A seabed-mining start-up holds a licence for a nodule field and must show its investors and the regulator one working season. It has a ship, a riser and an umbilical. It lacks the collector vehicle: a remotely operated machine that crawls over the seabed, gathers loose nodules across a wide strip, separates them from the mud and feeds them to the riser hose. The ship lowers it by the umbilical, and it must turn to a chosen heading before it lands. If power or signal fails, it must stop and hold on a slope. The crew must be able to clear and repair it on deck.

Only one will be built, so the price can't carry tooling that is used once. Processes and suppliers are open.

| Need | Target or limit |
|---|---|
| Quantity | 1 a year |
| Price | at most €12 million |
| Depth, temperature | 5,000 m; 0 to 40 °C |
| Strip, speed | at least 5 m; 0.5 m/s |
| Nodules | 25 to 45 mm thick |
| Output | 70 t/h wet, from 10 kg/m² |
| Seabed | clay of 5 kPa shear strength; 8° slopes; 400 mm stones |
| Mean ground pressure | at most 15 kPa |
| Water returned to the sea | leaves at no more than 0.6 m/s |
| Length, width, height | 14 × 7.2 × 6.1 m |
| Mass in air | at most 100 t |
| Lifting | 2 g, with all trapped water |
| Deck covers for cleaning | at most 20 kg |
| Supply | 4.2 kV, 700 kW |
| Riser hose | 600 m³/h; flange EN 1092-1 DN 300 PN 10 |
| Ship's docking dogs | close under a 280 mm collar on a 240 mm neck |
| Umbilical | 99 mm, armoured |

# The design

**What 5,000 m and soft clay ask**

The sea presses with about 500 bar. Anything closed must be thick, full of oil at sea pressure, or flooded. Of the pieces made for it, only five electronics pods hold air. Motors, valves and the junction box are oil-filled, and welded tubes get flood holes. This also serves the price, as no other made piece needs titanium.

I allow 90 t in air and estimate 33 t in water, which is 324 kN. At 15 kPa that needs 21.6 m² of ground contact. Wheels can't give this within 7.2 m of width, so the vehicle runs on two tracks. Each is 2 m wide with 6.24 m between its end road wheels: 25 m² in all, and 13 kPa.

The worst lift is at the surface with the hopper full. The hopper holds 20 m³, so (90 + 20) t × 2 g = 2.16 MN hangs on one point.

**Picking up without digging**

Tines or a scraper chain would lift nodules, but they stir the clay and put wearing joints across the whole strip. Plain suction must move a great deal of water to lift anything from a distance. I use water jets. Each leaves a slot in a rounded nose, clings to a curved plate and carries the nodules into a duct.

The strip is wider than the 2 m between the tracks, so the heads go in front, where the nodules haven't yet been pressed into the mud. One wide head is the simpler choice, but a 3° cross slope puts one end of a 5.7 m head 300 mm off. Four heads of 1.43 m clear width cut this to 75 mm.

Two jet pumps of 2,400 m³/h serve two heads each. Through a slot of 21 by 1,430 mm, 0.33 m³/s leaves at 11 m/s. That takes about 6.3 m of the pump's 10 m head. Whether the rest covers the pipes, with 6.9 m/s in the headers, must be worked out before the pumps are ordered.

Twenty-four fingers at a pitch of 58 mm, each 4 mm thick, leave 54 mm gaps. Thicker stones stay outside. The noses are laser-cut and rolled stainless 316, as paint wouldn't last there.

**Lifting the heads**

Each head rides on a carriage up a 60° ramp, on two 80 mm rods. Its acetal bushes run in sea water and stand 1 m apart. The 700 mm stroke gives 606 mm of height, from 58 to 665 mm above the grouser tips.

A head with its carriage weighs about 1 t. With 100 kg of nodules, it asks 1,100 × 9.81 × sin 60° = 9.3 kN plus friction. The 80 mm cylinder is rated at 40 kN, and could push 90 at 180 bar. Its 45 mm rod, taken as pinned over the full 1,660 mm, buckles at 151 kN.

The head's neck telescopes in a fixed sleeve with 19 mm clear all round, swept by a rubber wiper. With the head fully down, only 35 mm of neck remains in the sleeve.

The outer heads carry height gauges, each with a shoe and an altimeter. The inner heads must be set from these two.

**Parting nodules from mud**

Pumping straight from the heads to the riser would send it 6,600 m³/h, where it takes 600. So the ducts empty into a hopper. Two discharge pumps draw 6,000 m³/h off the top through grates with 18 mm slots, and the riser pump takes 600 from the trough. This is 1,800 m³/h more than the jets supply, and the difference is drawn in at the mouths.

The water moves at 2 m/s in the widest fixed duct, and at 1.5 m/s in the pickup's mouth. In the hopper it rises at 1.67 m³/s ÷ 11.8 m² = 0.14 m/s, so nodules sink and mud leaves.

A blinded grate takes at least the discharge pump's 4 m head, or 40 kPa. That is about 23 kN m about its pivot, against an actuator stall of 8. The shut grate therefore rests on a sill, and the actuator only swings it.

The hopper floors fall just 30°, so spray bars wash them and two jets sweep the trough. A dump door empties it. Each diffuser widens the flow to 1.82 m², past three vanes.

**Driving on clay**

I assume a rolling resistance of a fifth of the submerged weight. An 8° climb then asks 45 + 65 = 110 kN. Each final drive gives 25 kN m at a chain radius of 0.39 m, so the two give 128 kN. The clay holds 25 m² × 5 kPa = 125 kN.

A steel chain takes the pull, and two rubber belts beside it carry the weight. The 240 grousers are hollow aluminium profile, sawn to length; that quantity justifies an extrusion die for each of their two sections.

The 18 road wheels turn on bronze bushes in oil, with compensators that hold the oil above sea pressure. Each drive's spring brake holds 900 N m × 45 = 40 kN m, or 104 kN at the chain. The slope pulls 45 kN on both together.

**Hanging from one point**

The ship's dogs hold a bullet of quenched and tempered 42CrMo4. It is turned from a forging, and the long taper for the umbilical's potted armour is bored from its wide end. A casting could have the taper cored, but its pattern and core box would serve only once, which the price can't carry. The neck sees about 60 MPa. Twenty M24 bolts take 108 kN each, and yield at 210.

From there the load enters two deck beams of 150 × 250 × 16 mm, doubled by girders over 3.55 m. Two legs behind the hopper, with the deck posts and the ramp, lead it down to the keels. I estimate the worst steel at about three quarters of its yield, and a proof lift must confirm it.

Syntactic foam of 43 m³ covers most of the deck and lifts 43 × (1.03 − 0.56) = 20 t. Without it the ground pressure would be 21 kPa. Its bolt inserts are mirrored, so a side block fits port or starboard.

**Made once**

The price rules out patterns and moulds for single pieces. The frame is sawn S355 hollow section; the hopper, ducts and track frames are mostly laser-cut plate, all welded. Jet pipework is polyethylene pipe with bought fittings, which doesn't rust. Pumps, final drives, cylinders and thrusters are bought.

The pods are titanium tubes, 300 mm outside and 210 at the seal seats. At 50 MPa the hoop stress there is 2 × 50 × 150² ÷ (150² − 105²) = 196 MPa, against a yield of about 275.

**Power, oil and cables**

One umbilical brings 4.2 kV and fibres to an oil-filled junction box. Each side has a 160 kW hydraulic unit. A track at full speed takes 200 cc × 45 × 23.3 rpm = 210 of its 340 l/min, and two thrusters about 190. These aren't needed together, as the thrusters work while the vehicle hangs. Separate electric drives would need a sealed motor and gearbox on every slow axis.

Each oil circuit has 98 litres of compensation for an estimated 48 litres of shrinkage and rod movement. Trays along the deck edges carry the pods' supply cables and the hoses to the front thrusters and height gauges. The jet hoses arch to take up the lift stroke.

Four 5 kN thrusters at 45° turn the hanging vehicle with up to 108 kN m, if they push as hard in reverse.

**Building and opening it**

The main frame is welded first, and its track flanges are drilled and faced afterwards. The jet pumps go in, then the hopper from the side, then the other pumps, power units, tanks and diffusers. Heads, pipework and tracks follow, then foam and instruments. The bullet, with its umbilical already potted, is bolted in last.

For service, each track comes off its two ten-bolt pads once its hoses and outer stay are undone, and each head unbolts from its carriage. The manhole covers are aluminium to keep them light.

**Check against the brief**

- Quantity: met; nothing depends on a series.
- Price: not costed; quotes must be added up against the €12 million. Welded plate and section, bought drives and only five titanium pods serve it.
- Depth and temperature: to be tested; pods and compensation are sized for them.
- Strip: met, 5.72 m clear against 5. Speed: met, 0.95 m/s against 0.5, at the drives' rated speed.
- Nodule size: met by the 54 mm gaps and 18 mm slots. Thicker nodules are left behind.
- Output: to be tested. The heads sweep 103 t/h, so they must collect 68%.
- Clay and 8° slope: to be tested, above all in turns, which ask for more pull. The climb leaves only 15 of the clay's 125 kN, so a turn's pull must be worked out first; if it is more, the tracks must grow.
- Stones: met only with the heads raised, with 495 mm under the keel anodes when the grousers are fully sunk. While collecting, a pilot would have to see a large stone in time to lift the heads. That is too much to ask in stirred-up mud, so the control computer must stop the tracks and raise the heads by itself when the front multibeam sonar shows one. That function isn't in the model yet, and a test must show that the sonar sees stones early enough.
- Mean ground pressure: met at 13 kPa, on the estimated weight. That weight acts 0.69 m forward of the tracks' middle, so the front sees about 22 kPa. The clay bears about 26, and a descent adds to the load. By how much must be calculated before release; past 26, foam has to move forward.
- Returned water: about 0.5 m/s if the diffusers fill evenly; to be tested. It leaves 2 to 3 m above the ground.
- Size: met, 12.53 × 6.47 × 5.49 m within 14 × 7.2 × 6.1.
- Mass: met on an estimate of 80 t, with 90 allowed for; to be weighed.
- Lifting at 2 g: bolts met, at 108 of 210 kN; frame to be proved. Water in pipes and flooded tubes comes on top of the 110 t, and belongs in the frame's calculation.
- Covers: met, 13 kg for a manhole, 16 kg for an oil tank's cleaning cover with its filter and 5 kg for the cover at the tank's suction side. Without that one, a 22 kg compensator would have to be lifted out, and the diffuser 0.3 m above the lid leaves no height for that. Its hatch is in the tank's front wall, as a compensator hangs just inside the rear one. The power unit stands 0.45 m ahead of it, so the lance must be flexible; a trial must show that it cleans past both compensators from there.
- Supply: voltage met. The motors' ratings add up to the full 700 kW before their losses, so with everything at full power the limit is missed. Thrusters and collecting pumps mustn't run at full power together, and the control needs a power limit, which isn't shown yet.
- Riser: met, 600 m³/h and the DN 300 flange.
- Docking collar and umbilical: met, with 280 mm on a 240 mm neck, and a 104 mm throat for the 99 mm umbilical.
- Heading: to be tested in a current.
- Holding without power: met by the brakes, 208 kN against 45; the clay's grip is to be tested. If only the signal fails, the drives' valves must close by themselves; that time-out has still to be specified and tested.
- Clearing and repair on deck: to be tried by the crew; manholes, dump door and unbolted heads give access.

One trim block sits on the port side only. By itself it shifts the submerged weight about 0.1 m to starboard, which the first wet trim must check.

design.py (build123d, millimetres) builds the pieces and their assembly, and ends with product, the parts list, where each made piece names the folder of its shop programs. Part 1 of 7:

FILE: design.py
"""Tracked deep-sea nodule collector: two tracks, four jet heads on lifts, hopper, diffusers, buoyancy deck and instrument racks."""
import functools
import itertools
import math
from types import SimpleNamespace

from build123d import *


S355, STAINLESS, TITANIUM = "structural steel S355", "stainless steel 316", "titanium grade 2"
PROFILE, MARINE_ALLOY, WEAR_STEEL, ACETAL = "aluminium 6063-T6", "aluminium 5052-H32", "wear steel 450 HB", "acetal (POM)"
BRONZE, NATURAL_RUBBER, ALLOY_STEEL = "phosphor bronze", "rubber NR", "alloy steel 42CrMo4"
WHITE, BLACK, YELLOW, RED, MANIFOLD_BLUE = "#dfe2dc paint", "#171b21 paint", "#e6ac12 paint", "#cf1f1a paint", "#1b2a38 paint"
BLUE_CABLE, ORANGE_CABLE, YELLOW_CABLE, GREY_HOSE = "#1d5fb8 plastic", "#d8421c plastic", "#e0b020 plastic", "#9a9c98 plastic"
BRIGHT, ALLOY, RUBBER, BLACK_PLASTIC = "stainless steel", "aluminium", "black rubber", "black plastic"

# Fasteners, A4-80: thread, then pitch, clearance hole, width across flats, head height
METRIC = {3: (0.5, 3.4, 5.5, 2), 8: (1.25, 9, 13, 5.3), 10: (1.5, 11, 16, 6.4), 12: (1.75, 13.5, 18, 7.5), 16: (2, 17.5, 24, 10), 20: (2.5, 22, 30, 12.5), 24: (3, 26, 36, 15)}
CLEAR = {d: sizes[1] for d, sizes in METRIC.items()}
TAP_DRILL = {3: 2.5, 8: 6.8, 10: 8.5, 12: 10.2, 16: 14, 20: 17.5, 24: 21}
UP, DOWN, FORE, AFT, OUT, IN = (0, 0, 1), (0, 0, -1), (0, -1, 0), (0, 1, 0), (1, 0, 0), (-1, 0, 0)


def polar(radius, degrees):
    return radius * math.cos(math.radians(degrees)), radius * math.sin(math.radians(degrees))


def ring_of(circle, count):
    """Bolt circle, with its first hole half a pitch from the x axis."""
    return [polar(circle / 2, 360 * (k + 0.5) / count) for k in range(count)]


def grid(xs, ys):
    return list(itertools.product(xs, ys))


def pair(half):
    return -half, half


def spaced(count, pitch, middle=0):
    return [middle + pitch * (k - (count - 1) / 2) for k in range(count)]


def hollow(w, h, wall):
    """Rectangular hollow section, EN 10210."""
    return {"type": "box", "w": w, "h": h, "wall": wall, "r": 1.5 * wall}


def tube(d, wall):
    return {"type": "tube", "d": d, "wall": wall}


def slotted(size, slots, void):
    """Aluminium framing profile: a square with 8 mm slots at these places on each side."""
    half = size / 2
    edge = [(-half, -half)] + [point for x in slots for point in ((x - 4, -half), (x - 4, 7 - half), (x + 4, 7 - half), (x + 4, -half))]
    sides = [[((x, y), (-y, x), (-x, -y), (y, -x))[k] for x, y in edge] for k in range(4)]
    return {"type": "polygon", "outline": sum(sides, []), "holes": [[(x * void / 2, y * void / 2) for x, y in ((-1, -1), (1, -1), (1, 1), (-1, 1))]]}


# ---------------------------------------------------------------- Sizes

TRACK_X, TRACK_W, BELT_T, BELT_GAP, CLEAT_W, CLEAT_H = 2000, 2000, 20, 140, 50, 15
WHEEL_R, WHEEL_Z, WHEEL_PITCH, WHEEL_COUNT, FIRST_WHEEL_Y = 350, 475, 780, 9, -1680
WHEEL_YS = [FIRST_WHEEL_Y + WHEEL_PITCH * k for k in range(WHEEL_COUNT)]
END_R, END_Z, IDLER_Y, SPROCKET_Y = 373, 850, -2200, 5644
RIM_W, RIM_T, DISC_T, WHEEL_X, END_WHEEL_X = 150, 10, 15, 330, 160
HORN_X, HORN_H, HORN_ROOT, HORN_TIP = WHEEL_X + RIM_W / 2 + 30, 60, (50, 100), (20, 50)  # guide horns, 5 clear of the road wheels' rims
LEAD_IN, ROD_THREAD = 1, 36
HUB_D, HUB_BORE, BUSH_D, BUSH_L, BUSH_FLANGE, AXLE_D = 140, 80, 90, 90, 8, 70
SEAL_D, SEAL_W, SEAL_FLANGE, SIDE_PLAY, SHIM_T, CHROME_T = 90, 10, 16, 3, 2.5, 0.05
OIL_PORT_X, IDLER_OIL_PORT_X, OIL_PORT_D, OIL_PORT_PITCH = 80, 290, 20, 1.5
FRAME_INSIDE, FRAME_T, FRAME_TOP, FRAME_WAIST, LOBE_R = 440, 15, 1060, 660, 140
FRAME_YS, FRAME_TAIL = (-2400, 480, 3170, SPROCKET_Y + 290), 5150  # ends and butt welds of the side plates; end of the outer one
LINKS, TEETH, CHAIN_PITCH, ROLLER_D, CHAIN_INSIDE, CHAIN_PLATE, CHAIN_EDGES = 120, 16, 152.4, 44, 32, 10, (-50, 23)
CHAIN_R = CHAIN_PITCH / 2 / math.sin(math.pi / TEETH)
GROUSER = {"type": "polygon", "outline": [(-55, 0), (55, 0), (55, 14), (-8, 90), (-32, 90), (-55, 14)], "holes": [[(-38, 20), (32, 20), (-14, 76), (-21, 76)]]}
LOW_GROUSER = {"type": "polygon", "outline": [(-35, 0), (35, 0), (35, 14), (8, 60), (-12, 60), (-35, 14)], "holes": [[(-19, 20), (18, 20), (1, 48), (-5, 48)]]}
LOW_GROUSER_L, GROUSER_SEAT, WING_BOLT_X, BELT_BOLT_XS = 1600, BELT_T + CLEAT_H, 54, (520, 900)
YOKE_T, YOKE_Y, YOKE_Z, TENSION_Y = 20, -1650, 880, -510
TENSION_BOLTS = grid(pair(75), pair(75))
PORTAL_Y, PORTAL_T, PORTAL_FOOT, PORTAL_UNDER = -1475, 25, 555, 835  # it stands 10 behind the yoke at full recoil
PORTAL_OPENING, PORTAL_R, PORTAL_NOTCH = 2 * (WHEEL_X + RIM_W / 2 + 10), 60, 145  # its legs are 10 clear of the road wheel's rims
MOUNT_YS, MOUNT_Z, MOUNT_W, MOUNT_H, MOUNT_T, AXLE_FLANGE_T = (-510, 3390), 850, 560, 380, 55, 45
MOUNT_BOLTS, MOUNT_SOLE_W, MOUNT_STOCK = grid(pair(215), spaced(5, 75)), 170, 5  # the stock is milled off after welding
SIDE_RIB_L, SIDE_RIB_W, SIDE_RIB_Y, SIDE_RIB_Z = 2330, 50, 1350, 700
DRIVE_PILOT, DRIVE_BOLTS = 330, ring_of(400, 12)
DRIVE_HUB_D, DRIVE_FLANGE_D, SPROCKET_T, SPROCKET_BOLTS = 400, 520, 25, ring_of(465, 12)
SKID, SKID_Y, SKID_L, SQUARE_100 = hollow(80, 160, 5), -1200, 5800, hollow(100, 100, 8)
YOKE_BEAM, DRUM, DRUM_L, WEB_L, WEB_Y, WEB_GAP = hollow(150, 100, 12), tube(500, 15), 170, 360, 5060, 226
BELT_DRUM, BELT_DRUM_L = tube(600, 10), END_WHEEL_X - (DISC_T + SPROCKET_T) / 2
TOP_PLATE_L, TOP_PLATE_Y = 3 * WHEEL_PITCH - 100, 1700
WHEEL_HUB_HALF = FRAME_INSIDE - SIDE_PLAY - SEAL_FLANGE
YOKE_HALF = FRAME_INSIDE - SIDE_PLAY - YOKE_T
IDLER_HUB_HALF = YOKE_HALF - 1 - SEAL_FLANGE
AXLE_L = 2 * (FRAME_INSIDE + FRAME_T)
IDLER_AXLE_L = AXLE_L + 2 * SIDE_PLAY
TENSIONER_L = TENSION_Y - YOKE_T / 2 - YOKE_Y - YOKE_BEAM["w"] / 2
SPROCKET_FACE = FRAME_INSIDE - SPROCKET_T / 2

# Main frame
KEEL_X, KEEL_END, KEEL, AXLE_BEAM = 750, 4800, hollow(200, 300, 12), hollow(350, 300, 20)
MIDDLE_KEEL = hollow(KEEL["w"], KEEL["h"], 16)  # the lift legs pull on it
KEEL_TOP = MOUNT_Z + KEEL["h"] / 2
AXLE_HALF = TRACK_X - AXLE_L / 2 - MOUNT_T - AXLE_FLANGE_T
SQUARE_200, SQUARE_80, SQUARE_60, SQUARE_50 = hollow(200, 200, 10), hollow(80, 80, 6), hollow(60, 60, 5), hollow(50, 50, 5)
PLATFORM_YS, PLATFORM_TOP, PLATFORM_HALF = (-1530, -770, 1900, 3000, 4600), 1650, 2850
POSTS, POST_CAP = ((1500, PLATFORM_YS[0]), (300, PLATFORM_YS[4])), (300, 500, 20)
LEG, LEG_Y, LEG_LAP, LEG_PLATE_T, LEG_FORK_W = hollow(150, 200, 20), PLATFORM_YS[2], 300, 20, 60
DECK, WIDE_TIE, DECK_TOP = hollow(150, 250, 10), hollow(350, 250, 10), 4140
LIFT_BEAM, POST = hollow(150, 250, 16), hollow(200, 200, 16)  # the whole vehicle hangs on these
GIRDER_YS = (-1350, 2200)  # the length along which each lift beam is doubled, for 2 g with the hopper full of water
DECK_Z, DECK_UNDER = DECK_TOP - DECK["h"] / 2, DECK_TOP - DECK["h"]
DECK_XS, DECK_FRONT, DECK_SPLICE, DECK_REAR = (290, 1210, 2710), -5550, 200, 5960
DECK_EDGE = DECK_XS[2] + DECK["w"] / 2
HANGER_Y, RAMP_TIE_Y, LIFT_Y, CAMERA_Y, TAIL_TIE_YS = -2250, -1600, 500, -4910, (5200, 5885)
TIE_YS = (-4550, HANGER_Y, LIFT_Y - 600, LIFT_Y + 600, PLATFORM_YS[2], PLATFORM_YS[4], TAIL_TIE_YS[1])
TRAY, TRAY_L, TRAY_Z = {"type": "angle", "w": 60, "h": 160, "wall": 6}, 5400, DECK_UNDER + 20
PAD_L, PAD_W, PAD_T, FOOT_T, PAD_BOLTS = 200, 80, 25, 15, grid(pair(70), [0])
SEAT_Z = PLATFORM_TOP + PAD_T  # on which the machinery stands
ANODE_L, ANODE_YS, HEAD_ANODE_S = 1200, (-1500, 700, 2450), 220
GUARD, GUARD_X, GUARD_R, GUARD_Y = tube(70, 5), 3110, 150, PLATFORM_YS[3]
PEDESTAL, PEDESTAL_H, PEDESTAL_T, PEDESTAL_TOP_D = tube(1000, 15), 950, 25, 1300
UMBILICAL_D, CORE_D, UMBILICAL_X, CORE_LANE_X = 99, 60, 435, 490  # its core passes the pedestal's base beside a lift beam, and runs aft outside the lift leg
PEDESTAL_TOP_Z = DECK_TOP + 2 * PEDESTAL_T + PEDESTAL_H
HOSE_TAIL_L, RISER_PUMP_CONE = 280, 100
RISER_PIPE, RISER_COLLAR, RISER_FOOT, RISER_L, COLLAR_AT, COLLAR_L = tube(320, 10), tube(500, 5), (0, -1450, 4350), 1310, 1000, 300

# The ramp's frame: x across, y up the slope, z forward and square to it; its origin lies at the heel of the raised heads
SLOPE, HEEL_Y, HEEL_Z, HEAD_PITCH = 60, -3950, 650, 1500
RAMP = Pos(0, HEEL_Y, HEEL_Z) * Rot(SLOPE, 0, 0)
HEAD_XS = spaced(4, HEAD_PITCH)
PLUMB, LEVEL = (0, *polar(1, 90 - SLOPE)), (0, *polar(1, -SLOPE))  # the vehicle's up and aft, in the ramp's frame
RAMP_BEAM, RAMP_BEAM_X, RAMP_BEAM_N, RAMP_START = hollow(140, 200, 10), 460, -370, 620
RAMP_FACE, RAMP_BACK = RAMP_BEAM_N + RAMP_BEAM["h"] / 2, RAMP_BEAM_N - RAMP_BEAM["h"] / 2
RAMP_CROSS_SS, DRAIN_HOLE, RAMP_HALF = (720, 2660), 25, HEAD_XS[3] + RAMP_BEAM_X + RAMP_BEAM["w"] / 2
STRUT, STRUT_FOOT_S, STRUT_TOP_Y = hollow(100, 130, 8), 1790, -4480
ROD_D, ROD_X, ROD_N, ROD_SS, BEARER_T = 80, 220, -350, (640, 2600), 20
LIFT_RANGE, LIFT_PINS, LIFT_CLOSED, PIN_D, EYE_W, LUG_T = (-660, 40), (760, 2380), 960, 35, 40, 20
PIN_L, PIN_HEAD_T, KEEPER_T = EYE_W + 1 + 2 * LUG_T, 8, 10
CARRIAGE_RAIL, CARRIAGE_X, CARRIAGE_N, CARRIAGE_SS = hollow(80, 120, 8), 340, -205, (1450, 2450)
CARRIAGE_FACE, CARRIAGE_INSIDE = CARRIAGE_N + CARRIAGE_RAIL["h"] / 2, CARRIAGE_X - CARRIAGE_RAIL["w"] / 2
CROSSHEAD = hollow(120, 120, 10)
HEAD_MOUNT_SS, HEAD_BOLTS, HEAD_RAIL, HEAD_RAIL_L, SKID_Z, SKID_T = (400, 1120), grid(spaced(4, 100), [0]), hollow(100, 120, 10), 400, 680, 12
HOUSING_D, HOUSING_L, HOUSING_EDGE, LOWER_RAIL_L = 120, 100, 0.3, 960

# Collector head, in the ramp's frame
HEAD_W, CHEEK_T, SKIN_T, DUCT_T, RIB_T = 1450, 10, 4, 5, 10
HEAD_INSIDE = HEAD_W - 2 * CHEEK_T
NOSE_N, NOSE_R, NOSE_WRAP, NOSE_RIB_R, NOSE_TOP, NOSE_BAYS = 480, 215, 105, 260, 70, 5
COANDA_S, COANDA_N, COANDA_R = -22, 430, 160  # leaves a jet slot of about 20
REAR_JET, REAR_JET_S, REAR_JET_N, REAR_FEED_X = tube(70, 5), 35, 20, 685
FINGERS, FINGER_PITCH = 24, 58
HEAD_FLANGE_T = 10
HEAD_FOOT = NOSE_TOP + 2 * HEAD_FLANGE_T
MANIFOLD_BOLTS = grid(spaced(10, 150), [722]) + grid(spaced(4, 440), [562])
PICKUP_BOLTS = grid(spaced(4, 400), (-8, 295))
MANIFOLD_TOP, MANIFOLD_FRONT, MANIFOLD_BACKS, MANIFOLD_HALVES = 1170, 700, (585, 435), (690, 400)
CROTCH_S, CROTCH_HALF, MANIFOLD_RIB_SS, MANIFOLD_RIB_OUT = 760, 75, (220, 470), 45
VANE_X, VANE_SS = 470, (HEAD_FOOT + 20, 700, 1090)
HOSE_X, HOSE_N, HOSE_D, INLET, SPIGOT = 240, 570, 290, tube(250, 5), tube(280, 5)
HOSE_FLANGE_S, HOSE_FLANGE_D, HOSE_FLANGE_T, HOSE_BOLTS = 1290, 450, 15, ring_of(390, 12)
SPIGOT_KNEE, SPIGOT_L, CUFF_L, CUFF_D, BAND_W, BAND_PITCH = 90, 400, 240, 306, 30, 72
BEAD_D, BEAD_T, NOZZLE_L = 286, 8, 250  # every hose end is banded behind a bead
NECK, NECK_N, PICKUP_TOP, NECK_TOP, PICKUP_HALF = hollow(450, 250, 6), 145, 1040, 2270, 650
SLEEVE, SLEEVE_TOP, SLEEVE_BAND_S, WIPER_T = hollow(500, 300, 6), 2320, 1950, 20
DUCT_SS, DUCT_HALVES, DUCT_DEPTHS, DUCT_FLANGE_T = (1575, 2550), (SLEEVE["w"] / 2, 300), (SLEEVE["h"], 400), 20
DUCT_ARM_SS, DUCT_GUIDE_X = (DUCT_SS[0] + PAD_T + SQUARE_100["w"] / 2, DUCT_SS[1] + DUCT_FLANGE_T), DUCT_HALVES[1] + 101
DUCT_Z, DUCT_BOLTS = 3180, grid(spaced(3, 270), pair(226)) + grid(pair(326), [0])

# Height gauge, in the ramp's frame
ARM_X, VEE_N, VEE_TIP_S, VEE_TIP_X, VEE_BAR_SS = 500, 840, -200, 45, (660, 250)
MAST_X, MAST_START, MAST_SS, MAST_FRONT, MAST_T = 150, 150, (470, 1020), 1320, 15
GUIDE_SS = (265, MAST_SS[0])  # each rod runs in two bushes, so that the shoe's drag can't lock it
GAUGE_ROD_X, GAUGE_ROD_N, GAUGE_ROD_SS, GAUGE_N, GAUGE_STROKE = 75, 1130, (200, 950), 1235, 400
GAUGE_YOKE_T, SHOE_W, SHOE_TIP_W = 20, 330, 230
GAUGE_ARM, ARM_FOOT_W, ARM_FOOT_T, ARM_BOLTS = hollow(80, 80, 10), 100, 25, grid(pair(70), pair(25))  # for the 9 kN at which the cylinder gives way
ALTIMETER_X, ALTIMETER_LEAD_S = -185, 120  # it sounds past the shoe's edge
GAUGE_BOLTS, MAST_POST_N, HEAD_CAMERA_X, HEAD_CAMERA_S = grid(pair(45), pair(45)), MAST_FRONT - 30, 500, 760

# Hopper, grate and dump door
HOPPER_HALF, HOPPER_YS, HOPPER_TOP, HOPPER_KNEE, TROUGH_Z, TROUGH_HALF, HOPPER_T = 2600, (-650, 1650), 3460, 2520, 1150, 250, 10
HOPPER_RIB, HOPPER_RIB_XS, TIE_FOOT_Z, FLOOR_RIBS = 140, spaced(3, HOPPER_HALF / 2), 2000, 3
HOPPER_L = HOPPER_YS[1] - HOPPER_YS[0] - 2 * HOPPER_T
HOPPER_MID = sum(HOPPER_YS) / 2
RING_T, OUTLET_Z, TROUGH_EDGE = 20, 1305, TROUGH_HALF + 100
SPRAY_BAR, SPRAY_X, SPRAY_Z, FLUSH_X, WASH_D = tube(60, 5), 2500, 2560, 70, 50
MANHOLE_Y, MANHOLE_Z, MANHOLE_D, MANHOLE_BOLTS, COVER_T = 800, 2960, 780, ring_of(720, 20), 10
HANDLE_D, HANDLE_W, HANDLE_H, HANDLE_R, HANDLE_Y = 16, 150, 65, 32, 220
GRATE_Z, GRATE_L, GRATE_LEAN, PIVOT_T, GRATE_WALL_GAP = 3300, 680, 15, 20, 15
PANEL_TOP, TORQUE_TUBE_TOP, PANEL_BACK, PANEL_T, GRATE_SLOT, GRATE_PITCH, SILL_W = 86, 95, -40, 10, 18, 32, 25
GRATE_HEEL = Vector(GRATE_L - SQUARE_60["r"], PANEL_BACK + SQUARE_60["h"] - SQUARE_60["r"]).rotate(Axis.Z, GRATE_LEAN - 90)  # the corner of the lower bar that lies on the sill
GRATE_Y, SILL_Z = HOPPER_YS[1] - HOPPER_T - SILL_W - SQUARE_60["r"] - GRATE_HEEL.X, GRATE_Z + GRATE_HEEL.Y
BAFFLE_Y, BAFFLE_Z, BAFFLE_T = GRATE_Y - 30, GRATE_Z - 82, 8  # the grates' pin is drawn out behind it
DOOR_X, DOOR_Z, DOOR_L, DOOR_W = -270, 1040, 1400, 400
ACTUATOR = SimpleNamespace(body=190, length=340, flange=280, pilot=130, shaft=115, square=80, hub=90, bolt=16, bolts=grid(pair(117), spaced(3, 70)))

# Flanges, drilled to EN 1092-1 PN 6: DN 250, DN 500 and DN 600
PIPE_FLANGE_D, PIPE_BOLTS = 375, ring_of(335, 12)
JET_FLANGE_D, JET_BOLTS = 645, ring_of(600, 20)
BIG_FLANGE_D, BIG_BOLTS, BIG_BORE, BIG_FLANGE_T = 755, ring_of(705, 20), 600, 25
RISER_FLANGE_D, RISER_BOLTS, RISER_FACE_D = 445, ring_of(400, 12), 370  # EN 1092-1 DN 300 PN 10, raised face, tapped M20
GASKET_T, GASKET_GAP = 3, 2.5  # as sold, and squeezed

# Pumps, pipes, diffusers and power units
JET_Y, JET_Z, JET_FACE, JET_FEET = -1150, 2000, 2370, (900, 2000)
PIPE, TRUNK_D, PIPE_R, TEE_HALF, STUB_L, STUB_T = tube(280, 16), 500, 280, 200, 90, 30
HEADER_Z, SLURRY_Z, WYE_HALF, HOSE_END_Y = 3700, 3680, 270, -2550
WYE_X = HEAD_XS[3] + HOSE_X + TEE_HALF + PIPE_R
WYE_TOP, WYE_CROTCH, TRUNK_STAY_Z = HEADER_Z - PIPE_R - 2 * STUB_L, 100, 2640
HANGER_T, HANGER_R, HANGER_BORE, HANGER_AFT = 12, DECK_UNDER - HEADER_Z, 300, 30  # it hangs behind its tie's flood holes
DISCHARGE_X, DISCHARGE_Z, DIFFUSER_YS, DIFFUSER_XS, DIFFUSER_H, DIFFUSER_T = 1925, 2980, (2750, 4250, 4700, 6300), (500, 1500, 2350), 850, 4
DIFFUSER_DROPS, CRADLE_XS = (450, 600), (800, 1700)
FLARE_VANE_L, FLARE_VANE_Y, FLARE_VANE_ANGLES = 1350, DIFFUSER_YS[0] + 100, (30, 20, 8)
POWER_Y, POWER_Z, POWER_FEET = 2450, 1950, (1700, 2400)
TANK_X, TANK_Y, TANK_W, TANK_L, TANK_H, TANK_T, TANK_FLOOR_T, TANK_FEET = 2400, 3800, 900, 1300, 560, 8, 15, (2100, 2750)
SUCTION_D, RETURN_D, MAKE_UP_D, SUCTION_Y = 100, 44, 18, 3400  # the oil tank's three hoses
HATCH_D, HATCH_BORE, HATCH_BOLTS, HATCH_AT, DRAIN_AT, TANK_LID_T = 400, 300, ring_of(360, 8), (200, 450), (380, 0), 10
BELLOWS_AT, SUCTION_HATCH_AT, TANK_BAFFLE_X, TANK_BAFFLE_GAP = grid([-230], (-50, 400)), (-230, 0), 30, 200
TANK_Z, TRANSFORMER_XS = SEAT_Z + TANK_FLOOR_T + TANK_H / 2, (1200, 1650)
THRUSTER_X, THRUSTER_YS, THRUSTER_Z, THRUSTER_D, THRUSTER_L, THRUSTER_MOUNT = 2420, (-4930, 5560), 3690, 500, 230, (275, 170)

# Buoyancy: each row's ends and its two lines of bolts
FOAM_HALF, FOAM_WELL, FOAM_LOW, FOAM_HIGH, FOAM_GAP = 3000, 1100, 620, 1040, 14
LOW_L, HIGH_L, CENTRE_L, FILLER_L, MIDDLE_L = 1200, 1760, 1020, 2000, 2900
FOAM_FRONT = -5210
FOAM_YS = list(itertools.accumulate((FOAM_FRONT, LOW_L, HIGH_L, FILLER_L, MIDDLE_L, HIGH_L, LOW_L)))
LOW_BOLTS, HIGH_BOLTS, CENTRE_BOLTS, FILLER_BOLTS, MIDDLE_BOLTS = (200, 1150), (220, 1540), (220, 800), (200, 1800), (700, 2600)

# Racks, from the lower edge next to the foam, and pods
RACK_HALF, RACK_D, RACK_H, RACK_Z, RACK_YS = 2880, 760, 770, DECK_TOP + 2 * PAD_T, (-5270, 5680)
RAIL, SLOT_80, SLOT_40 = 80, slotted(80, pair(20), 56), slotted(40, [0], 16)
RACK_FRAME_XS, RACK_MID_Y, RACK_PAD_Y, SHELF_Y, SHELF_T, BRACE_REACH = (160, RACK_HALF - RAIL / 2), -320, -170, -505, 12, 170
INSTRUMENT_BOLTS = grid(pair(45), [0])
POD_XS, SAMPLER_XS, LAMP_XS, BOTTLE_X, BEACON_X, SOUNDER_X, LOG_X, MAST_AT, CAMERA_X = (-440, 600, 1050), (-1330, -1110, -880), (-2700, -1750, 1380, 2270), -2330, 1640, 2050, 1830, 1580, 2400
PROFILER_X, CANISTER_XS = 2590, spaced(6, 400, 1500)
SIDE_POD = (2990, -2270, 2545)
POD_D, POD_BORE, POD_INSIDE, POD_L, CAP_D, CAP_T, CAP_SPIGOT, CAP_CIRCLE = 300, 210, 200, 560, 330, 45, 30, 268
CAP_BOLTS = ring_of(CAP_CIRCLE, 6)
POD_FEET, POD_PLUGS, POD_OPENING, INSULATOR_T = ring_of(230, 4), ring_of(100, 5), 160, 10
JACKING_HOLES = grid(pair(CAP_CIRCLE / 2), [0])
SLEEVE_HOLE, SLEEVE_FLANGE = {10: 14, 16: 21}, {10: (22, 2), 16: (32, 3)}  # by thread: the insulating sleeves of the bolts that join unlike metals
BOARD_W, BOARD_H, BOARD_T, BOARD_HOLES, STANDOFF_L, CARD_STANDOFF_L, CARD_H = 130, 100, 1.6, grid(pair(59), pair(44)), 20, 60, 15
INLET_X, INLET_Y, OUTPUT_XS, OUTPUT_Y, BUS_X, LEAK_X, CARD_X, SIGNAL_Y = -54, 27, spaced(4, 20, 14), 42, -16.5, 24, 40, -42  # the board's headers


# ---------------------------------------------------------------- Helpers

PIECES = {}
ON_BASE = (Align.CENTER, Align.CENTER, Align.MIN)


def title(make):
    words = make.__name__.split("_")[1:]
    return " ".join(word.capitalize() if k == 0 or word[1:2].isdigit() else word for k, word in enumerate(words)) + ", thread lock" * (words[0] in ("bolt", "screw"))


def made(material, finish):
    """Enters a made piece in the list of pieces, under its function's name."""
    def enter(make):
        PIECES[title(make)] = {"folder": make.__name__.removeprefix("make_"), "material": material, "finish": finish}
        return functools.cache(make)
    return enter


def bought(sold_as, material=STAINLESS, finish=BRIGHT, kg=None, threads=None):
    """Enters a bought piece; pieces that are sold under one name are one unit."""
    def enter(make):
        entry = {"bought": sold_as, "material": material, "finish": finish, "grams": kg and kg * 1000, "threads": threads}
        PIECES[title(make)] = {key: value for key, value in entry.items() if value}
        return functools.cache(make)
    return enter


def tapped(d, points, z0, z1):
    """The tapped holes of a bought unit, along its z."""
    return [{"male": False, "d": d, "pitch": METRIC[d][0], "from": [x, y, z0], "to": [x, y, z1]} for x, y in points]


def holes(d, points):
    """Round holes in the open sketch."""
    with Locations(*points):
        Circle(d / 2, mode=Mode.SUBTRACT)


def outline(*points, mode=Mode.ADD):
    """A polygon in the open sketch, whichever way round its points run."""
    turn = sum(a[0] * b[1] - a[1] * b[0] for a, b in zip(points, points[1:] + points[:1]))
    return Polygon(*(points if turn > 0 else points[::-1]), align=None, mode=mode)


def span(x0, x1, y0, y1, mode=Mode.ADD):
    """A rectangle in the open sketch, by its edges."""
    return outline((x0, y0), (x1, y0), (x1, y1), (x0, y1), mode=mode)


def turned(profile):
    """A round piece about z from its half section, as (diameter, z)."""
    with BuildPart() as piece:
        with BuildSketch(Plane.XZ):
            outline(*[(d / 2, z) for d, z in profile])
        revolve(axis=Axis.Z)
    return piece.part


def bar(section, length, start=(0, 0), end=(0, 0), drilled=()):
    """A sawn length of stock along x, w along y and h along z. start, end: mitre and bevel. drilled: (mouth, direction, diameter, depth)."""
    kind, wall = section["type"], section.get("wall", 0)
    over = 2 * max(section.get(key, 100) for key in "whd")
    with BuildPart() as piece:
        with BuildSketch(Plane.YZ.offset(-over)):
            if kind == "tube":
                Circle(section["d"] / 2)
                Circle(section["d"] / 2 - wall, mode=Mode.SUBTRACT)
            elif kind == "box":
                RectangleRounded(section["w"], section["h"], section["r"])
                RectangleRounded(section["w"] - 2 * wall, section["h"] - 2 * wall, section["r"] - wall, mode=Mode.SUBTRACT)
            elif kind == "angle":
                span(0, section["w"], 0, wall)
                span(0, wall, 0, section["h"])
            else:
                outline(*section["outline"])
                for void in section.get("holes", ()):
                    outline(*void, mode=Mode.SUBTRACT)
        extrude(amount=length + 2 * over)
        for x, (mitre, bevel), keep in ((0, start, Keep.TOP), (length, end, Keep.BOTTOM)):
            split(bisect_by=Plane((x, 0, 0), z_dir=(1, -math.tan(math.radians(mitre)), -math.tan(math.radians(bevel)))), keep=keep)
        for mouth, along, d, depth in drilled:
            with Locations(Plane(mouth, z_dir=along)):
                Cylinder(d / 2, depth, align=ON_BASE, mode=Mode.SUBTRACT)
    return piece.part


def member(section, start, end, up=UP, faces=(None, None)):
    """A frame member from start to end; faces: the directions square to its two cuts, where they slant."""
    place = along(start, end, up)
    plane = Plane(place)
    ways = [Vector(face) if face else plane.x_dir for face in faces]
    cuts = [tuple(-math.degrees(math.atan(way.dot(axis) / way.dot(plane.x_dir))) for axis in (plane.y_dir, plane.z_dir)) for way in ways]
    return SimpleNamespace(section=section, length=math.dist(start, end), cuts=cuts, place=place, mitred=any(abs(mitre) > 0.1 for mitre, _ in cuts))


def sawn(part, drilled=()):
    return bar(part.section, part.length, *part.cuts, drilled=drilled)


def flood_holes(section, length, mitred=False):
    """A hole near each end of a tube that welding closes, which the sea would crush if it could not fill it. A mitred one has them in its side, and fits either hand"""
    back, way, across = min(1.5 * section["h"], length / 6), Vector(AFT if mitred else UP), section["w" if mitred else "h"]
    return [(Vector(x, 0, 0) - way * across / 2, way, CLEAR[20 if section["w"] > 100 else 10], section["wall"] + 2) for x in (back, length - back)]


def flooded(section, length):
    return bar(section, length, drilled=flood_holes(section, length))


def flooded_member(part):
    return sawn(part, flood_holes(part.section, part.length, part.mitred))


def blind_thread(d, depth):
    """What the tap and its drill leave, from z = 0 down."""
    core, drilled = TAP_DRILL[d], depth + 3 * METRIC[d][0]
    return turned([(0, 0), (d, 0), (d, -depth), (core, -depth), (core, -drilled), (0, -drilled - 0.3 * core)])


def flat(w, h, t, d=0, points=(), corner=0):
    """A rectangular plate about its middle, with holes of one size."""
    with BuildPart() as plate:
        with BuildSketch():
            RectangleRounded(w, h, corner) if corner else Rectangle(w, h)
            if points:
                holes(d, points)
        extrude(amount=t)
    return plate.part


def ring(outside, bore, t, d=0, points=()):
    """A round flange or disc."""
    with BuildPart() as flange:
        with BuildSketch():
            Circle(outside / 2)
            if bore:
                holes(bore, [(0, 0)])
            if points:
                holes(d, points)
        extrude(amount=t)
    return flange.part


def between(axis, low, high):
    """Two limits, each a point and the way inward."""
    return [(Vector(axis) * low, Vector(axis)), (Vector(axis) * high, -Vector(axis))]


def slanted(start, end, across, t, limits):
    """A square-cut wall on the line from start to end, as large as its limits allow. Its x lies across, and it is t thick along x times y."""
    plane = Plane(start, x_dir=across, z_dir=Vector(across).cross(Vector(end) - Vector(start)))
    points = [Vector(x, y) for x, y in ((-9000, -9000), (9000, -9000), (9000, 9000), (-9000, 9000))]
    for point, way in limits:
        way = Vector(way).normalized()
        room = [way.dot(plane.from_local_coords(p) - Vector(point)) + min(0, t * way.dot(plane.z_dir)) for p in points]
        edges = zip(points, points[1:] + points[:1], room, room[1:] + room[:1])
        points = [q for a, b, ra, rb in edges for q in [a] * (ra >= 0) + ([a + (b - a) * (ra / (ra - rb))] if ra * rb < 0 else [])]
    return SimpleNamespace(points=[(p.X, p.Y) for p in points], t=t, place=plane.location, inside=(plane.origin + plane.z_dir * t, plane.z_dir))


def wall_plate(wall, d=0, points=()):
    with BuildPart() as plate:
        with BuildSketch():
            outline(*wall.points)
            if points:
                holes(d, points)
        extrude(amount=wall.t)
    return plate.part


def strip(start, angle, legs, turns, radius, t, width):
    """A bent strip whose underside starts at (y, z) at an angle: flat legs, and turns between them (upward is positive) of one inside radius."""
    return SimpleNamespace(legs=legs, turns=turns, radius=radius, t=t, width=width, place=Pos(0, *start) * Rot(angle, 0, 0))


def strip_through(points, radius, t, width):
    """The same from the corners (y, z) of its underside."""
    angles = [math.degrees(math.atan2(b[1] - a[1], b[0] - a[0])) for a, b in zip(points, points[1:])]
    turns = [(b - a + 180) % 360 - 180 for a, b in zip(angles, angles[1:])]
    backs = [0] + [(radius + t * (turn > 0)) * math.tan(math.radians(abs(turn) / 2)) for turn in turns] + [0]
    legs = [math.dist(a, b) - backs[k] - backs[k + 1] for k, (a, b) in enumerate(zip(points, points[1:]))]
    return strip(points[0], angles[0], legs, turns, radius, t, width)


def folded(shape):
    """A strip as bent: its first leg lies on z = 0 and runs along y, and its width is centred on x = 0."""
    with BuildPart() as piece:
        with BuildSketch(Plane.YZ):
            with BuildLine():
                tips = []
                for height in (0, shape.t):
                    point, angle = Vector(0, height), 0
                    for leg, bend in itertools.zip_longest(shape.legs, shape.turns):
                        point = Line(point, point + Vector(polar(leg, angle))) @ 1
                        if bend:
                            radius = shape.radius + (shape.t - height if bend > 0 else height)
                            square = math.copysign(90, bend)
                            centre = point + Vector(polar(radius, angle + square))
                            point = ThreePointArc(*[centre + Vector(polar(radius, angle - square + bend * f)) for f in (0, 0.5, 1)]) @ 1
                            angle += bend
                    tips.append(point)
                Line(*tips)
                Line((0, 0), (0, shape.t))
            make_face()
        extrude(amount=shape.width / 2, both=True)
    return piece.part


def hex_bolt(d, length):
    """ISO 4017: the head bears on z = 0 and the shank points to -z."""
    with BuildPart() as bolt:
        with BuildSketch():
            RegularPolygon(METRIC[d][2] / 2, 6, major_radius=False)
        extrude(amount=METRIC[d][3])
        Cylinder(d / 2, length, align=(Align.CENTER, Align.CENTER, Align.MAX))
    return bolt.part


def at(origin, x=(1, 0, 0), z=(0, 0, 1)):
    """The place at origin whose x and z point these ways."""
    return Plane(origin, x_dir=x, z_dir=z).location


def side(x, y=0, z=0):
    """For a piece drawn in side view (y, z), whose own z points to +x."""
    return at((x, y, z), (0, 1, 0), (1, 0, 0))


def facing(y, x=0, z=0):
    """For a piece drawn in front view (x, z), whose own z points forward."""
    return at((x, y, z), (1, 0, 0), (0, -1, 0))


def along(start, end, up=(0, 0, 1)):
    """For a bar that runs from start toward end, with its h as near to up as can be."""
    way = (Vector(end) - Vector(start)).normalized()
    return at(start, way, Vector(up) - way * way.dot(Vector(up)))


def on(place, points, z=0):
    """Places for bolts at these points of a piece's face."""
    return [place * Pos(x, y, z) for x, y in points]


def under(place, points, z=0):
    """The same for bolts that go in from the piece's underside."""
    return [place * Pos(x, y, z) * Rot(180, 0, 0) for x, y in points]


# ---------------------------------------------------------------- Tracks

def loop(out):
    """The track's path, out beyond the belt's inner face: arcs (centre, radius, from, to), counter-clockwise in (y, z) from the sprocket."""
    wheels = [(SPROCKET_Y, END_Z, END_R), (IDLER_Y, END_Z, END_R), (WHEEL_YS[0], WHEEL_Z, WHEEL_R), (WHEEL_YS[-1], WHEEL_Z, WHEEL_R)]
    leave = [math.degrees(math.atan2(b[1] - a[1], b[0] - a[0]) - math.acos((a[2] - b[2]) / math.dist(a[:2], b[:2])))
             for a, b in zip(wheels, wheels[1:] + wheels[:1])]
    return [(Vector(y, z), r + out, leave[k - 1], leave[k - 1] + (leave[k] - leave[k - 1]) % 360) for k, (y, z, r) in enumerate(wheels)]


def loop_face(out):
    """All that the path encloses."""
    arcs = [[centre + Vector(polar(r, a)) for a in (start, (start + end) / 2, end)] for centre, r, start, end in loop(out)]
    with BuildSketch() as face:
        with BuildLine():
            for arc, following in zip(arcs, arcs[1:] + arcs[:1]):
                ThreePointArc(*arc)
                Line(arc[2], following[0])
        make_face()
    return face.sketch


def on_loop(link, out):
    """The point, so many links past the sprocket's top and out beyond the belt's inner face, and the way outward there.
    The chain's pins lie in the belts' middle plane, so that each link is a tangent to it round a wheel, and the belts are not stretched."""
    arcs, runs = loop(BELT_T / 2), []
    for (centre, r, start, end), (next_centre, next_r, _, _) in zip(arcs, arcs[1:] + arcs[:1]):
        way = Vector(polar(1, end))
        runs += [(math.radians(end - start) / (2 * math.atan(CHAIN_PITCH / 2 / r)), centre, centre, r, r, start, end),
                 ((next_centre + way * next_r - centre - way * r).length / CHAIN_PITCH, centre, next_centre, r, next_r, end, end)]
    total = sum(run[0] for run in runs)
    left = (runs[0][0] + link * total / LINKS) % total
    for links, a, b, r0, r1, start, end in runs:
        if left <= links:
            f = left / links
            way = Vector(polar(1, start + (end - start) * f))
            return a + (b - a) * f + way * (r0 + (r1 - r0) * f - BELT_T / 2 + out), way
        left -= links


def track_place(link, out, x=0):
    """A place on the track at the middle of a link, with its x across the belt and its z outward."""
    point, way = on_loop(link + 0.5, out)
    return at((x, point.X, point.Y), (1, 0, 0), (0, way.X, way.Y))


OUTER_LINKS, INNER_LINKS = range(0, LINKS, 2), range(1, LINKS, 2)  # the long grousers lie on the first, the low ones on the second
BELT_BOLTS = grid(range(LINKS), BELT_BOLT_XS[:1]) + grid(OUTER_LINKS, BELT_BOLT_XS[1:])
TRACK_BAND = (f"track band, {TRACK_W} wide: a roller chain of {CHAIN_PITCH} mm pitch and {LINKS} links with K wings, "
              f"and two {BELT_T} mm steel-cord belts with cleats, steel-cored guide horns and steel-sleeved bolt holes")


@bought(TRACK_BAND, "rubber CR", RUBBER)
def make_port_belt():
    with BuildPart() as horn:
        for size, z in ((HORN_ROOT, BELT_T / 2), (HORN_ROOT, -5), (HORN_TIP, -HORN_H)):
            with BuildSketch(Plane.XY.offset(z)):
                Rectangle(*size)
        loft(ruled=True)
    with BuildPart() as belt:
        with BuildSketch(Plane.YZ.offset(BELT_GAP / 2)):
            add(loop_face(BELT_T))
            add(loop_face(0), mode=Mode.SUBTRACT)
            with Locations(*[Pos(point) * Rot(0, 0, math.degrees(math.atan2(way.Y, way.X))) for point, way in (on_loop(k + 0.5, GROUSER_SEAT) for k in range(LINKS))]):
                Rectangle(CLEAT_H + BELT_T / 2, CLEAT_W, align=(Align.MAX, Align.CENTER))
        extrude(amount=(TRACK_W - BELT_GAP) / 2)
        with Locations(*[track_place(k, 0, HORN_X) for k in range(LINKS)]):
            add(horn.part)
        with Locations(*[track_place(k, GROUSER_SEAT / 2, x) for k, x in BELT_BOLTS]):
            Box(12.5, 12.5, GROUSER_SEAT + 4, mode=Mode.SUBTRACT)  # the sleeved holes for the grousers' bolts, drawn square
    return belt.part


@bought(TRACK_BAND, "rubber CR", RUBBER)
def make_starboard_belt():
    return mirror(make_port_belt(), Plane.YZ)


@bought(TRACK_BAND, finish="blackened steel")
def make_track_chain():
    """Each outer link has two wings, which are bolted to a long grouser. The outer links' pins are left out"""
    rise, inside = GROUSER_SEAT - BELT_T / 2, CHAIN_INSIDE + 2 * CHAIN_PLATE
    with BuildSketch() as plate:
        span(*pair(CHAIN_PITCH / 2 + 28), *CHAIN_EDGES)
        chamfer(plate.vertices(), 14)
    with BuildPart() as inner:
        with BuildSketch(Plane.YZ):
            add(plate.sketch)
        extrude(amount=inside / 2, both=True)
        Box(CHAIN_INSIDE, 2 * CHAIN_PITCH, CHAIN_PITCH, mode=Mode.SUBTRACT)
        with BuildSketch(Plane.YZ):
            with GridLocations(CHAIN_PITCH, 0, 2, 1):
                RegularPolygon(ROLLER_D / 2, TEETH, rotation=180 / TEETH)  # the rollers, drawn as prisms
        extrude(amount=CHAIN_INSIDE / 2, both=True)
    with BuildPart() as outer:
        with BuildSketch(Plane.YZ):
            add(plate.sketch)
        extrude(amount=inside / 2 + CHAIN_PLATE, both=True)
        with BuildSketch(Plane.XY.offset(rise)):
            Rectangle(BELT_GAP, 70)
            with GridLocations(2 * WING_BOLT_X, 0, 2, 1):
                Rectangle(12.5, 12.5, mode=Mode.SUBTRACT)  # drawn square
        extrude(amount=-CHAIN_PLATE)
        Box(inside, 2 * CHAIN_PITCH, CHAIN_PITCH, mode=Mode.SUBTRACT)
    return Part(Compound([solid.moved(track_place(k, BELT_T / 2)) for k in range(LINKS) for solid in (inner if k % 2 else outer).part.solids()]).wrapped)


def grouser_holes(length, xs):
    return [((length / 2 + way * x, 0, 0), UP, 12, 21) for x in xs for way in pair(1)]


GROUSER_HOLES, LOW_GROUSER_HOLES = grouser_holes(TRACK_W, (WING_BOLT_X, *BELT_BOLT_XS)), grouser_holes(LOW_GROUSER_L, BELT_BOLT_XS[:1])


@made(PROFILE, ALLOY)
def make_grouser():
    return bar(GROUSER, TRACK_W, drilled=GROUSER_HOLES)


@made(PROFILE, ALLOY)
def make_low_grouser():
    return bar(LOW_GROUSER, LOW_GROUSER_L, drilled=LOW_GROUSER_HOLES)


@functools.cache
def track_side():
    """A whole side of a track frame: a lobe at each axle, windows between them, the idler's slot and the drive's seat."""
    with BuildSketch() as plate:
        span(FRAME_YS[0], SPROCKET_Y, FRAME_WAIST, FRAME_TOP)
        for y in WHEEL_YS:
            ahead = FRAME_YS[0] + 200 if y == WHEEL_YS[0] else y - 270
            behind = FRAME_TAIL - 200 if y == WHEEL_YS[-1] else y + 270
            outline((ahead, FRAME_WAIST), (y - LOBE_R / 2, WHEEL_Z - LOBE_R), (y + LOBE_R / 2, WHEEL_Z - LOBE_R), (behind, FRAME_WAIST))
        fillet(plate.vertices().filter_by(lambda v: v.X < FRAME_YS[0] + 1 or v.Y < FRAME_WAIST + 1 and v.X < SPROCKET_Y), 100)
        with Locations((SPROCKET_Y, END_Z)):
            Circle(FRAME_YS[-1] - SPROCKET_Y)
        with Locations(*[(y + WHEEL_PITCH / 2, END_Z) for y in WHEEL_YS[:-1]]):
            SlotOverall(380, 220, mode=Mode.SUBTRACT)
        with Locations((IDLER_Y, END_Z)):
            SlotCenterToCenter(120, AXLE_D + 0.5, mode=Mode.SUBTRACT)
        holes(AXLE_D + 0.5, [(y, WHEEL_Z) for y in WHEEL_YS])
        holes(DRIVE_PILOT + 0.5, [(SPROCKET_Y, END_Z)])
        holes(CLEAR[20], [(SPROCKET_Y + y, END_Z + z) for y, z in DRIVE_BOLTS])
    return plate.sketch


def track_plate(start, end, rake=0):
    with BuildPart() as plate:
        with BuildSketch():
            add(track_side())
            outline((start, 0), (end - rake, 0), (end + rake, 2 * FRAME_TOP), (start, 2 * FRAME_TOP), mode=Mode.INTERSECT)
        extrude(amount=FRAME_T)
    return plate.part


@made(S355, WHITE)
def make_track_front_plate():
    return track_plate(*FRAME_YS[:2])


@made(S355, WHITE)
def make_track_middle_plate():
    return track_plate(*FRAME_YS[1:3])


@made(S355, WHITE)
def make_track_drive_plate():
    return track_plate(FRAME_YS[2], FRAME_YS[3] + 10)


@made(S355, WHITE)
def make_track_tail_plate():
    return track_plate(FRAME_YS[2], FRAME_TAIL, 400)


@made(S355, WHITE)
def make_track_top_plate():
    with BuildPart() as plate:
        with BuildSketch():
            Rectangle(2 * FRAME_INSIDE, TOP_PLATE_L)
            with GridLocations(0, WHEEL_PITCH - 40, 1, 3):
                SlotOverall(420, 300, rotation=90, mode=Mode.SUBTRACT)
        extrude(amount=FRAME_T)
    return plate.part


@made(S355, WHITE)
def make_track_diaphragm():
    with BuildPart() as plate:
        with BuildSketch():
            span(*pair(FRAME_INSIDE), FRAME_WAIST + 20, FRAME_TOP - FRAME_T)
            holes(16, [(x, YOKE_Z + z) for x, z in TENSION_BOLTS])
            holes(60, [(x, YOKE_Z) for x in pair(250)])
        extrude(amount=YOKE_T)
    return plate.part


@made(S355, WHITE)
def make_track_portal():
    """A diaphragm astride the first road wheel, which holds the side plates square in a turn. The tension cylinder enters its notch from below"""
    with BuildPart() as plate:
        with BuildSketch():
            span(*pair(FRAME_INSIDE), PORTAL_FOOT, FRAME_TOP - FRAME_T)
            with Locations((0, PORTAL_FOOT)):
                RectangleRounded(PORTAL_OPENING, 2 * (PORTAL_UNDER - PORTAL_FOOT), PORTAL_R, mode=Mode.SUBTRACT)
                SlotCenterToCenter(2 * (YOKE_Z - PORTAL_FOOT), PORTAL_NOTCH, rotation=90, mode=Mode.SUBTRACT)
        extrude(amount=PORTAL_T)
    return plate.part


@made(S355, WHITE)
def make_track_web():
    """Backs the tension cylinder's diaphragm, and ties the drive's cheek to both side plates"""
    return flat(2 * FRAME_INSIDE, WEB_L, FRAME_T)


@made(S355, WHITE)
def make_drive_drum():
    """With its cheek it boxes the drive's seat against the chain's pull"""
    return bar(DRUM, DRUM_L)


@made(S355, WHITE)
def make_drive_cheek():
    with BuildPart() as cheek:
        with BuildSketch():
            Circle(DRUM["d"] / 2 + 40)
            span(WEB_Y - WEB_L / 2 - SPROCKET_Y, 0, *pair(WEB_GAP / 2))
            holes(DRUM["d"] - 2 * DRUM["wall"], [(0, 0)])
        extrude(amount=FRAME_T)
    return cheek.part


@made(S355, BLACK)
def make_belt_skid():
    return bar(SKID, SKID_L, (0, 45), (0, -45))


@made(S355, WHITE)
def make_track_mount_pad():
    """Once the track frame is welded, both its pads are drilled from the jig of the axle flanges, and faced to one plane"""
    with BuildPart() as pad:
        with BuildSketch():
            RectangleRounded(MOUNT_W, MOUNT_H, 20)
            holes(24, MOUNT_BOLTS)
        extrude(amount=MOUNT_T)
    return pad.part


@made(S355, WHITE)
def make_track_side_rib():
    return flat(SIDE_RIB_L, SIDE_RIB_W, RIB_T)


@made(S355, WHITE)
def make_track_mount_sole():
    """The lower flange of the diaphragm behind a mount pad, where the bolts pull hardest"""
    return flat(2 * FRAME_INSIDE, MOUNT_SOLE_W, YOKE_T)


def chamfered(d):
    """The start of a diameter, as (diameter, depth from the end face)."""
    return [(d - 2 * LEAD_IN, 0), (d, LEAD_IN)]

def bush_seat(depth, lead_in=LEAD_IN):
    return [(BUSH_D + 2 * lead_in, 0), (BUSH_D, lead_in), (BUSH_D, depth)]


HUB_SEAT = bush_seat(BUSH_L + 2) + [(HUB_BORE, BUSH_L + 2)]


def hub(half, port):
    """A tube with a bush seat at each end, and a thread for its compensator."""
    end = HUB_SEAT[::-1] + chamfered(HUB_D)
    with BuildPart() as piece:
        add(turned(end + [(d, 2 * half - z) for d, z in end[::-1]]))
        with Locations(Plane((0, 0, half + port), z_dir=OUT)):
            Cylinder(OIL_PORT_D / 2, HUB_D, align=ON_BASE, mode=Mode.SUBTRACT)
    return piece.part


@made(S355, BLACK)
def make_wheel_hub():
    return hub(WHEEL_HUB_HALF, OIL_PORT_X)


@made(S355, BLACK)
def make_idler_hub():
    return hub(IDLER_HUB_HALF, IDLER_OIL_PORT_X)


# A hub's 0.8 litres of oil lose 0.06 to depth, cold and air; its compensator makes that up, and keeps the oil 0.4 bar over the sea
@bought("screw-in oil compensator, 0.25 litres, 0.4 bar, rolling diaphragm, with filling valve and bleed screw, taper thread M20x1.5", kg=1.1,
        threads=[{"male": True, "d": OIL_PORT_D, "pitch": OIL_PORT_PITCH, "from": [0, 0, -16], "to": [0, 0, 0]}])
def make_hub_compensator():
    with BuildPart() as unit:
        add(turned([(8, -16), (OIL_PORT_D, -16), (OIL_PORT_D, 14), (70, 18), (70, 125), (60, 130), (0, 130), (0, 20), (8, 20)]))
        with BuildSketch():
            RegularPolygon(15, 6, major_radius=False)
            Circle(4, mode=Mode.SUBTRACT)
        extrude(amount=14)
    return unit.part


def wheel_disc(radius, t=DISC_T):
    return ring(2 * radius - 0.2, HUB_D + 0.2, t)


def rim(radius):
    """A rolled band with a welded seam."""
    with BuildPart() as band:
        with BuildSketch():
            Circle(radius)
            Circle(radius - RIM_T, mode=Mode.SUBTRACT)
        extrude(amount=RIM_W)
    return band.part


@made(S355, BLACK)
def make_wheel_disc():
    return wheel_disc(WHEEL_R - RIM_T)


@made(S355, BLACK)
def make_idler_disc():
    return wheel_disc(END_R - RIM_T)


@made(S355, BLACK)
def make_idler_chain_disc():
    return wheel_disc(CHAIN_R - ROLLER_D / 2, SPROCKET_T)


@made(S355, BLACK)
def make_belt_drum():
    """One on each side of the sprocket carries a rim for the belt"""
    return bar(BELT_DRUM, BELT_DRUM_L)


@made(S355, BLACK)
def make_belt_drum_disc():
    return ring(2 * (END_R - RIM_T) - 0.2, BELT_DRUM["d"] - 2 * BELT_DRUM["wall"], DISC_T)


@made(S355, BLACK)
def make_wheel_rim():
    return rim(WHEEL_R)


@made(S355, BLACK)
def make_idler_rim():
    return rim(END_R)


# The wheels run on bronze bushes in oil. The seal in each flange has its main lip to the oil, and a second lip against the silt
BUSH_FIT, BUSH_PLAY, BUSH_FLANGE_D = BUSH_D + 0.08, 0.25, 120
BUSH_OUTSIDE = [(BUSH_FIT - 2, 0), (BUSH_FIT, 2), (BUSH_FIT, BUSH_L), (BUSH_FLANGE_D, BUSH_L)]
SEAL_SEAT = [(SEAL_D + 1, 0), (SEAL_D, 1), (SEAL_D, SEAL_W + 0.5), (AXLE_D + BUSH_PLAY + 2 * LEAD_IN, SEAL_W + 0.5), (AXLE_D + BUSH_PLAY, SEAL_W + 0.5 + LEAD_IN)]


def bore_mouth(d):
    """The start of a bore, as (diameter, depth from the end face)."""
    return [(d + 2 * LEAD_IN, 0), (d, LEAD_IN)]


def bush(outside, flange, mouth):
    """Its flange bears on z = 0. mouth: how its bore begins at the flange."""
    length = outside[-1][1]
    return turned([(d, depth - length) for d, depth in bore_mouth(mouth[-1][0])[::-1] + outside] + [(d, flange - depth) for d, depth in [(BUSH_FLANGE_D, 0), *mouth]])


@made(BRONZE, "bronze")
def make_wheel_bush():
    return bush(BUSH_OUTSIDE, SEAL_FLANGE, SEAL_SEAT)


@bought(f"rotary shaft seal {AXLE_D} x {SEAL_D} x {SEAL_W}, type AS, nbr", "rubber NBR", RUBBER, 0.055)
def make_wheel_seal():
    """Its open side, which takes the oil, faces +z."""
    lip = AXLE_D - 0.4
    return turned([(lip, 0.5), (AXLE_D + 4, 0), (SEAL_D, 0), (SEAL_D, SEAL_W - 1), (SEAL_D - 1, SEAL_W), (SEAL_D - 5, SEAL_W), (SEAL_D - 5, 3), (AXLE_D + 7, 3),
                   (AXLE_D + 7, 9.5), (AXLE_D + 4, 9.5), (lip, 7), (AXLE_D + 4, 3)])


def tapped_rod(length, lead_in=LEAD_IN, d=AXLE_D):
    """Bright bar along z, with a thread in each end."""
    with BuildPart() as rod:
        Cylinder(d / 2, length, align=ON_BASE)
        if lead_in:
            chamfer(rod.edges().filter_by(GeomType.CIRCLE), lead_in)
        with Locations(Rot(180, 0, 0), Pos(0, 0, length)):
            add(blind_thread(20, ROD_THREAD), mode=Mode.SUBTRACT)
    return rod.part


GROUND_AXLE_D = AXLE_D - 2 * CHROME_T  # hard chrome brings it to size, and gives the lips and bushes a hard track


@made(STAINLESS, "chrome")
def make_wheel_axle():
    return tapped_rod(AXLE_L, d=GROUND_AXLE_D)


@made(STAINLESS, "chrome")
def make_idler_axle():
    """Its keepers stand clear of the side plates, in whose slots it slides."""
    return tapped_rod(IDLER_AXLE_L, d=GROUND_AXLE_D)


@made(STAINLESS, BRIGHT)
def make_axle_keeper():
    with BuildPart() as keeper:
        with BuildSketch():
            for angle in pair(45):
                RectangleRounded(130, 44, 8, rotation=angle)
            holes(CLEAR[20], [(0, 0)])
        extrude(amount=KEEPER_T)
    return keeper.part


@made(STAINLESS, BRIGHT)
def make_axle_shim():
    """Its thickness is picked on assembly, from 1 to 5, to leave 0.5 of play on the welded frame's real width"""
    return ring(BUSH_FLANGE_D, AXLE_D + 0.5, SHIM_T)


@made(S355, WHITE)
def make_yoke_cheek():
    with BuildPart() as cheek:
        with BuildSketch() as face:
            span(IDLER_Y - 110, YOKE_Y + 80, END_Z - 110, END_Z + 110)
            fillet(face.vertices(), 25)
            holes(AXLE_D + 0.5, [(IDLER_Y, END_Z)])
        extrude(amount=YOKE_T)
    return cheek.part


YOKE_HOLES = [((YOKE_HALF, way * YOKE_BEAM["w"] / 2, 0), (0, -way, 0), CLEAR[20], YOKE_BEAM["wall"] + 2) for way in pair(1)] + flood_holes(YOKE_BEAM, 2 * YOKE_HALF)


@made(S355, WHITE)
def make_yoke_beam():
    return bar(YOKE_BEAM, 2 * YOKE_HALF, drilled=YOKE_HOLES)


# Oil at 60 bar over the sea's pressure pushes the idler out with 47 kN at any depth; the check valve holds it in reverse, and the relief valve lets it recoil
@bought("track tension cylinder 100/60, flange mounted, with 60 bar reducer, check valve and 240 bar relief valve", "steel", RED, 85, tapped(20, [(0, 0)], TENSIONER_L, TENSIONER_L - 40))
def make_tension_cylinder():
    with BuildPart() as cylinder:
        add(turned([(0, 0), (125, 0), (125, 900), (60, 900), (60, TENSIONER_L - 20), (76, TENSIONER_L - 20), (76, TENSIONER_L),
                    (20, TENSIONER_L), (20, TENSIONER_L - 40), (0, TENSIONER_L - 40)]))
        with BuildSketch():
            RectangleRounded(200, 200, 20)
            holes(CLEAR[16], TENSION_BOLTS)
        extrude(amount=25)
    return cylinder.part


# The final drive's z runs outward from the inner side plate's inside face
FINAL_DRIVE = "planetary final drive 45:1, 40 kN m, with taper roller bearings, face seal, 200 cc hydraulic motor, 900 N m spring brake and speed encoder"


@bought(FINAL_DRIVE, "steel", BLACK, 190, tapped(20, DRIVE_BOLTS, 0, 45))
def make_drive_spindle():
    with BuildPart() as spindle:
        add(turned([(60, -FRAME_T), (DRIVE_PILOT, -FRAME_T), (DRIVE_PILOT, 0), (450, 0), (450, 55), (330, 70), (330, 240), (270, 240), (270, 290), (240, 290),
                    (240, 600), (60, 600), (60, 130), (200, 130), (200, 30), (60, 30)]))
        with Locations(*DRIVE_BOLTS):
            Cylinder(10, 45, align=ON_BASE, mode=Mode.SUBTRACT)
    return spindle.part


@bought(FINAL_DRIVE, "steel", RED, 55)
def make_drive_motor():
    with BuildPart() as motor:
        add(turned([(41, -FRAME_T), (260, -FRAME_T), (260, -45), (220, -55), (220, -300), (190, -330), (190, -380), (0, -380), (0, -300), (150, -300), (150, -100), (41, -100)]))
        with Locations((0, 0, -345)):
            Box(230, 130, 70)  # port block with the counterbalance valve
    return motor.part


@bought(FINAL_DRIVE, "steel", "steel", 18)
def make_drive_brake():
    return turned([(44, 30), (199.9, 30), (199.9, 110), (44, 110)])


@bought(FINAL_DRIVE, "steel", "steel", 32)
def make_drive_sun_shaft():
    return turned([(0, -299), (149.8, -299), (149.8, -101), (40.9, -101), (40.9, 610), (70, 610), (70, 709), (0, 709)])


@bought(FINAL_DRIVE, "steel", "steel", 45)
def make_drive_planets():
    with BuildPart() as carrier:
        add(turned([(80, 600), (300, 600), (300, 615), (80, 615)]))
        with Locations((0, 0, 615)):
            with PolarLocations(102.5, 3):
                Cylinder(67, 80, align=ON_BASE)
    return carrier.part


@bought(FINAL_DRIVE, "bearing steel 100Cr6", "ground steel", 9)
def make_drive_bearing():
    return turned([(240, 0), (305, 0), (319.9, 25), (319.9, 50), (240, 50)])


@bought(FINAL_DRIVE, "rubber NBR", RUBBER, 2)
def make_drive_face_seal():
    return turned([(280, 240), (325, 240), (325, 259.9), (280, 259.9)])


@bought(FINAL_DRIVE, "steel", BLACK, 210, tapped(20, SPROCKET_BOLTS, SPROCKET_FACE, SPROCKET_FACE - 40))
def make_drive_hub():
    with BuildPart() as hub:
        add(turned([(272, 260), (380, 260), (380, SPROCKET_FACE - 40), (DRIVE_FLANGE_D, SPROCKET_FACE - 40), (DRIVE_FLANGE_D, SPROCKET_FACE), (DRIVE_HUB_D, SPROCKET_FACE),
                    (DRIVE_HUB_D, 720), (370, 745), (0, 745), (0, 710), (340, 710), (340, 595), (272, 595), (272, 550.1), (320, 550.1), (320, 289.9), (272, 289.9)]))
        with Locations(*[(x, y, SPROCKET_FACE - 40) for x, y in SPROCKET_BOLTS]):
            Cylinder(10, 40, align=ON_BASE, mode=Mode.SUBTRACT)
    return hub.part


@made(WEAR_STEEL, BLACK)
def make_sprocket():
    play = 0.4
    with BuildPart() as sprocket:
        with BuildSketch():
            Circle(CHAIN_R + 14)
            with PolarLocations(CHAIN_R + 0.3, TEETH, 90):
                Circle(ROLLER_D / 2 + play, mode=Mode.SUBTRACT)
                outline((-8, -21), (40, -42), (40, 42), (-8, 21), mode=Mode.SUBTRACT)
            holes(DRIVE_HUB_D + 0.5, [(0, 0)])
            holes(CLEAR[20], SPROCKET_BOLTS)
        extrude(amount=SPROCKET_T)
    return sprocket.part
